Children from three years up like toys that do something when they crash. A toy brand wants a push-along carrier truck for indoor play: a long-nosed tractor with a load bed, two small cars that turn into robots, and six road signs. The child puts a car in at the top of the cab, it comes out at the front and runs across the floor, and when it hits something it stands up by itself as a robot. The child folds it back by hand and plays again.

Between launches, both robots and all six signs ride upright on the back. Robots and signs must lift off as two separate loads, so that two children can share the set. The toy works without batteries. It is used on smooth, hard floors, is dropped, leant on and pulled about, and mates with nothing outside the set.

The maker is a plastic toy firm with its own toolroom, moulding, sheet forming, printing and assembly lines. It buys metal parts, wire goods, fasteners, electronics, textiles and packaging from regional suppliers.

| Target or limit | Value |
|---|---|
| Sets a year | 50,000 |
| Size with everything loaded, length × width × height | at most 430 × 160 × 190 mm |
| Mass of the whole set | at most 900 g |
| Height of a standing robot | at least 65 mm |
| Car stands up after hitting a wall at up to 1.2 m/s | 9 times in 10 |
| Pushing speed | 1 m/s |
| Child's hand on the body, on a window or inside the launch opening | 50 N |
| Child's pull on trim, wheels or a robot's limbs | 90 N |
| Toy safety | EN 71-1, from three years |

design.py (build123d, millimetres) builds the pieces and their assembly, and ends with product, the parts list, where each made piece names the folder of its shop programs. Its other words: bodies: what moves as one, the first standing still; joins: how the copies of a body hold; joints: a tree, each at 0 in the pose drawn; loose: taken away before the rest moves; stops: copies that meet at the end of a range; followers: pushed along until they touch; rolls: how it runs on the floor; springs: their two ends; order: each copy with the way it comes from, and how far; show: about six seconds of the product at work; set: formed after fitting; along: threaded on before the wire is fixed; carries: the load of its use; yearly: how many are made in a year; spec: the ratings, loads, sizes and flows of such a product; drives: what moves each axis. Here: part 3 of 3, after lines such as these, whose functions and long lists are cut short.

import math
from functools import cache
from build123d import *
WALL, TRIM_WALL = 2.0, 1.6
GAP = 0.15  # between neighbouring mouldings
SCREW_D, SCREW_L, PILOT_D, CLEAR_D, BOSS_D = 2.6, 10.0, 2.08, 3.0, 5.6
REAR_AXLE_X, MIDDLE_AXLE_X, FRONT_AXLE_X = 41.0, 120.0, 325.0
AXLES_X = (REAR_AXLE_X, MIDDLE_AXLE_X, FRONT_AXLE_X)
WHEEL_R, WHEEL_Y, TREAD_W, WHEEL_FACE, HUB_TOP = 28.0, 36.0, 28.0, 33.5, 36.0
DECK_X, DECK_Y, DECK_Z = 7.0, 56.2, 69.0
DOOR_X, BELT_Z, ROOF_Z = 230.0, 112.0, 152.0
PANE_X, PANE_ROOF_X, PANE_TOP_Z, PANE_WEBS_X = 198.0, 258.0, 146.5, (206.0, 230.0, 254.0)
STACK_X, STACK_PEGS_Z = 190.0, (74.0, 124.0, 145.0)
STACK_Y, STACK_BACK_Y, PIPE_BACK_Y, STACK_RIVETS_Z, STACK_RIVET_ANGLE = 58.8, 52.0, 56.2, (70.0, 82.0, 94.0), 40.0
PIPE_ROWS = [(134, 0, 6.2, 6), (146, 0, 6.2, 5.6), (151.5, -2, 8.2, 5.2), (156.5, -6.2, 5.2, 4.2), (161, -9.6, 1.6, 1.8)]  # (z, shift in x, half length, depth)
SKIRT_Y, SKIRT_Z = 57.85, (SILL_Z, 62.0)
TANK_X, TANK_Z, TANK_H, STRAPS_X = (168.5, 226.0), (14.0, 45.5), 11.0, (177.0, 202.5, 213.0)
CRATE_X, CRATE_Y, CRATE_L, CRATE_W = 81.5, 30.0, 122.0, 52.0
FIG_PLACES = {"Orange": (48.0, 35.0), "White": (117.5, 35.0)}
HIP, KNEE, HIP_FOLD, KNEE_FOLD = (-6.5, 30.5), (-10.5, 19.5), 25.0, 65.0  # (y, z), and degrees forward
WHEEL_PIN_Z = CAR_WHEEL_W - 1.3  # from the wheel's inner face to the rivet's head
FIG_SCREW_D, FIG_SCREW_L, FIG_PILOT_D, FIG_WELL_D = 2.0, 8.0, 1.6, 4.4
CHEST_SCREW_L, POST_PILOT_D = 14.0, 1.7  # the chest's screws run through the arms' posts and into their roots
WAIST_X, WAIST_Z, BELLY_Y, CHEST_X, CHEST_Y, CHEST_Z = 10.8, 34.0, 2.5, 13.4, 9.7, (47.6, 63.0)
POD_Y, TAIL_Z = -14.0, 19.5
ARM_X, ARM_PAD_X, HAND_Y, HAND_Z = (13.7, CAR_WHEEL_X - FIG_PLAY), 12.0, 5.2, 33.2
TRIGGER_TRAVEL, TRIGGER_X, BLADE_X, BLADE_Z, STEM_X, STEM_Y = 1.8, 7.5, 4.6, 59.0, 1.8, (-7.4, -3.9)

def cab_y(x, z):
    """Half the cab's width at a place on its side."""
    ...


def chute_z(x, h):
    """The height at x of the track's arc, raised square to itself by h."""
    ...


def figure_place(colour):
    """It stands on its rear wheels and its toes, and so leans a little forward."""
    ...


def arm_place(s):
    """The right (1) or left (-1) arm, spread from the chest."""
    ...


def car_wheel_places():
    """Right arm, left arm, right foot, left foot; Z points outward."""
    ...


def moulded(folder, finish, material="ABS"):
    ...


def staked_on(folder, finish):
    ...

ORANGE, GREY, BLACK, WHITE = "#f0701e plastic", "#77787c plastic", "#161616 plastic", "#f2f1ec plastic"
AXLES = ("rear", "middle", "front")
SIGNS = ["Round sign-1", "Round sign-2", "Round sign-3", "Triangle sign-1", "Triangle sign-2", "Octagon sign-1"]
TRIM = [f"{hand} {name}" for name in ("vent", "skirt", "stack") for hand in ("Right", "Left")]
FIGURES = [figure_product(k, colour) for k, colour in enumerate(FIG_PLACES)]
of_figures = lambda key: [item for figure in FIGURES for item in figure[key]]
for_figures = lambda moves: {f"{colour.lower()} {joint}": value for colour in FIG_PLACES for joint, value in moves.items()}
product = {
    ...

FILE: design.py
    "pieces": {
        "Body": moulded("body", ORANGE), "Windows": moulded("windows", BLACK), "Nose": staked_on("nose", GREY), "Visor": staked_on("visor", GREY),
        **{name: staked_on(name.lower().replace(" ", "_"), GREY) for name in TRIM},
        "Chute": moulded("chute", "#a9aaac plastic"), "Chute cover": staked_on("chute_cover", "#a9aaac plastic"), "Chassis pan": moulded("pan", BLACK, "PP"),
        "Axle": {"folder": "axle", "material": "cold-heading steel C10C", "finish": "zinc steel"},
        "Wheel": moulded("wheel", BLACK, "PP"),
        "Screw": {"bought": f"TAPPING {SCREW_D:g}x{SCREW_L:g}"},
        "Crate": moulded("crate", GREY, "PP"),
        "Sign tray": {"folder": "tray", "material": "PET", "finish": "clear"},
        **{f"{shape} sign": moulded(f"{shape.lower()}_sign", WHITE, "PP") for shape in ("Round", "Triangle", "Octagon")},
        **{f"{colour} {name}": moulded(name.replace(" ", "_"), finish, "acetal (POM)" if name == "trigger" else "ABS")
           for colour, finish in zip(FIG_PLACES, (ORANGE, WHITE)) for name in ("roof shell", "chest", "trigger", "right arm", "left arm", "thigh link", "leg block", "sole")},
        "Car wheel": moulded("car_wheel", BLACK, "PP"),
        **{name: {"folder": name.lower().replace(" ", "_"), "material": "cold-heading steel C10C", "finish": "nickel steel", "set": True} for name in ("Wheel pin", "Car axle", "Hinge pin")},
        **{f"{name} spring": {"folder": f"{name.lower()}_spring", "material": "spring steel", "finish": "steel"} for name in ("Hip", "Knee", "Trigger", "Arm")},
        "Figure screw": {"bought": f"TAPPING {FIG_SCREW_D:g}x{FIG_SCREW_L:g}"},
        "Chest screw": {"bought": f"TAPPING {FIG_SCREW_D:g}x{CHEST_SCREW_L:g}"},
    },
    "bodies": {
        "truck": ["Body-1"],
        **{f"{name} axle": [f"Axle-{k + 1}", f"Wheel-{2 * k + 1}", f"Wheel-{2 * k + 2}"] for k, name in enumerate(AXLES)},
        "right crate": ["Crate-1", "Sign tray-1", *SIGNS], "left crate": ["Crate-2"],
        **{name: copies for figure in FIGURES for name, copies in figure["bodies"].items()},
    },
    "joins": [
        *([f"{name}-1", "Body-1", "stake"] for name in ("Visor", "Nose", *TRIM)), ["Visor-1", "Windows-1", "stake"], ["Chute cover-1", "Chute-1", "stake"],
        *([f"Wheel-{n + 1}", f"Axle-{n // 2 + 1}", "press"] for n in range(6)),
        ["Sign tray-1", "Crate-1", "rests"], *([name, "Sign tray-1", "rests"] for name in SIGNS),
        *of_figures("joins"),
    ],
    "joints": [
        *({"name": f"{name} axle", "type": "hinge", "on": "truck", "moves": f"{name} axle", "at": [x, 0, WHEEL_R], "axis": [0, 1, 0]} for name, x in zip(AXLES, AXLES_X)),
        *({"name": f"{name} crate", "type": "slide", "on": "truck", "moves": f"{name} crate", "at": [CRATE_X, s * CRATE_Y, DECK_Z], "axis": [0, 0, 1], "range": [0, 30], "loose": True} for name, s in (("right", -1), ("left", 1))),
        *of_figures("joints"),
    ],
    "followers": of_figures("followers"),
    "stops": of_figures("stops"),
    "springs": of_figures("springs"),
    "rolls": {"along": [1, 0, 0], "wheels": [[f"{name} axle", f"Wheel-{2 * k + 1}"] for k, name in enumerate(AXLES)]},
    "order": [
        {"put": ["Body-1"]},
        {"put": ["Windows-1"], "from": [0, 0, -1], "travel": 140},
        {"put": ["Visor-1"], "from": [0, 0, 1], "travel": 30},
        *({"put": [f"{name}-1"], "from": [0, -1 if name.startswith("Right") else 1, 0], "travel": 25} for name in TRIM),
        {"put": ["Nose-1"], "from": [1, 0, 0], "travel": 45},
        *({"group": f"{name} wheel set", "steps": [{"put": [f"Axle-{k + 1}"]}, *({"put": [f"Wheel-{2 * k + n}"], "from": [0, s, 0], "travel": 20} for n, s in ((1, -1), (2, 1)))]} for k, name in enumerate(AXLES)),
        {"group": "covered chute", "steps": [{"put": ["Chute-1"]}, {"put": ["Chute cover-1"], "from": [0, 0, 1], "travel": 90}]},
        {"put": ["@covered chute"], "from": [0, 0, -1], "travel": 150},
        {"put": [f"Screw-{n}" for n in range(13, 17)], "from": [0, 0, -1], "travel": 150},
        *({"put": [f"@{name} wheel set"], "from": [0, 0, -1], "travel": 60} for name in AXLES),
        {"put": ["Chassis pan-1"], "from": [0, 0, -1], "travel": 60},
        {"put": [f"Screw-{n}" for n in range(1, 13)], "from": [0, 0, -1], "travel": 50},
        *({"put": [f"Crate-{n}"], "from": [0, 0, 1], "travel": 50} for n in (1, 2)),
        {"put": ["Sign tray-1"], "from": [0, 0, 1], "travel": 30},
        {"put": SIGNS, "from": [0, 0, 1], "travel": 10},
        *of_figures("order"),
    ],
    "show": [
        {"move": {"roll": 200}, "seconds": 1.5},
        {"move": for_figures({"lift": 60}), "seconds": 0.8},
        {"move": for_figures({"hip": HIP_FOLD, "bumper": TRIGGER_TRAVEL}), "seconds": 0.4},
        {"move": for_figures({"knee": KNEE_FOLD}), "seconds": 0.8},
        {"move": for_figures({"bumper": 0, **{f"{hand} {end} wheel": 360 * s for hand, s in (("right", -1), ("left", 1)) for end in ("front", "rear")}}), "seconds": 1},
        {"move": for_figures({"bumper": TRIGGER_TRAVEL}), "seconds": 0.2},
        {"move": for_figures({"knee": 0}), "seconds": 0.3},
        {"move": for_figures({"hip": 0, "bumper": 0}), "seconds": 0.2},
        {"move": for_figures({"lift": 0}), "seconds": 0.8},
    ],
    "carries": [{"on": ["Body-1"], "newtons": 50}],  # a child's hand
    "drives": [],  # it has no motors: a hand, the chute and the figures' springs move it
    "spec": {"size": [390, 140, 170], "grams": 730, "loads": [
        # a child's pull on trim and wheels
        *({"on": name, "newtons": 90, "way": way, "at": at} for name, way, at in (
            ("Right stack-1", [0, -1, 0], [STACK_X + PIPE_ROWS[3][1], -STACK_Y - PIPE_ROWS[3][3], PIPE_ROWS[3][0]]),
            ("Right skirt-1", [0, -1, 0], [sum(TANK_X) / 2, -SKIRT_Y - TANK_H, sum(TANK_Z) / 2]),
            ("Wheel-1", [0, -1, 0], [REAR_AXLE_X, -WHEEL_Y - HUB_TOP, WHEEL_R]),
            *((name, list(Plane(on).z_dir), list(on.position)) for name, spot in (
                ("Orange right arm-1", arm_place(1) * Location((sum(ARM_X) / 2, HAND_Y, HAND_Z + 2), (-90, 0, 0))),
                ("Orange trigger-1", Pos(0, POD_Y - 1, CHEST_Z[1])),
                ("Car wheel-1", car_wheel_places()[0] * Pos(0, 0, WHEEL_PIN_Z))) for on in [figure_place("Orange") * spot]))),
        # a child's hand on a pane, and down the well
        {"on": "Windows-1", "newtons": 50, "way": [0, 1, 0], "at": [sum(PANE_WEBS_X[:2]) / 2, WALL + GAP - cab_y(sum(PANE_WEBS_X[:2]) / 2, 125), 125]},
        {"on": "Chute-1", "newtons": 50, "way": [0, 0, -1], "at": [DOOR_X, 0, chute_z(DOOR_X, 0)]}]},
}
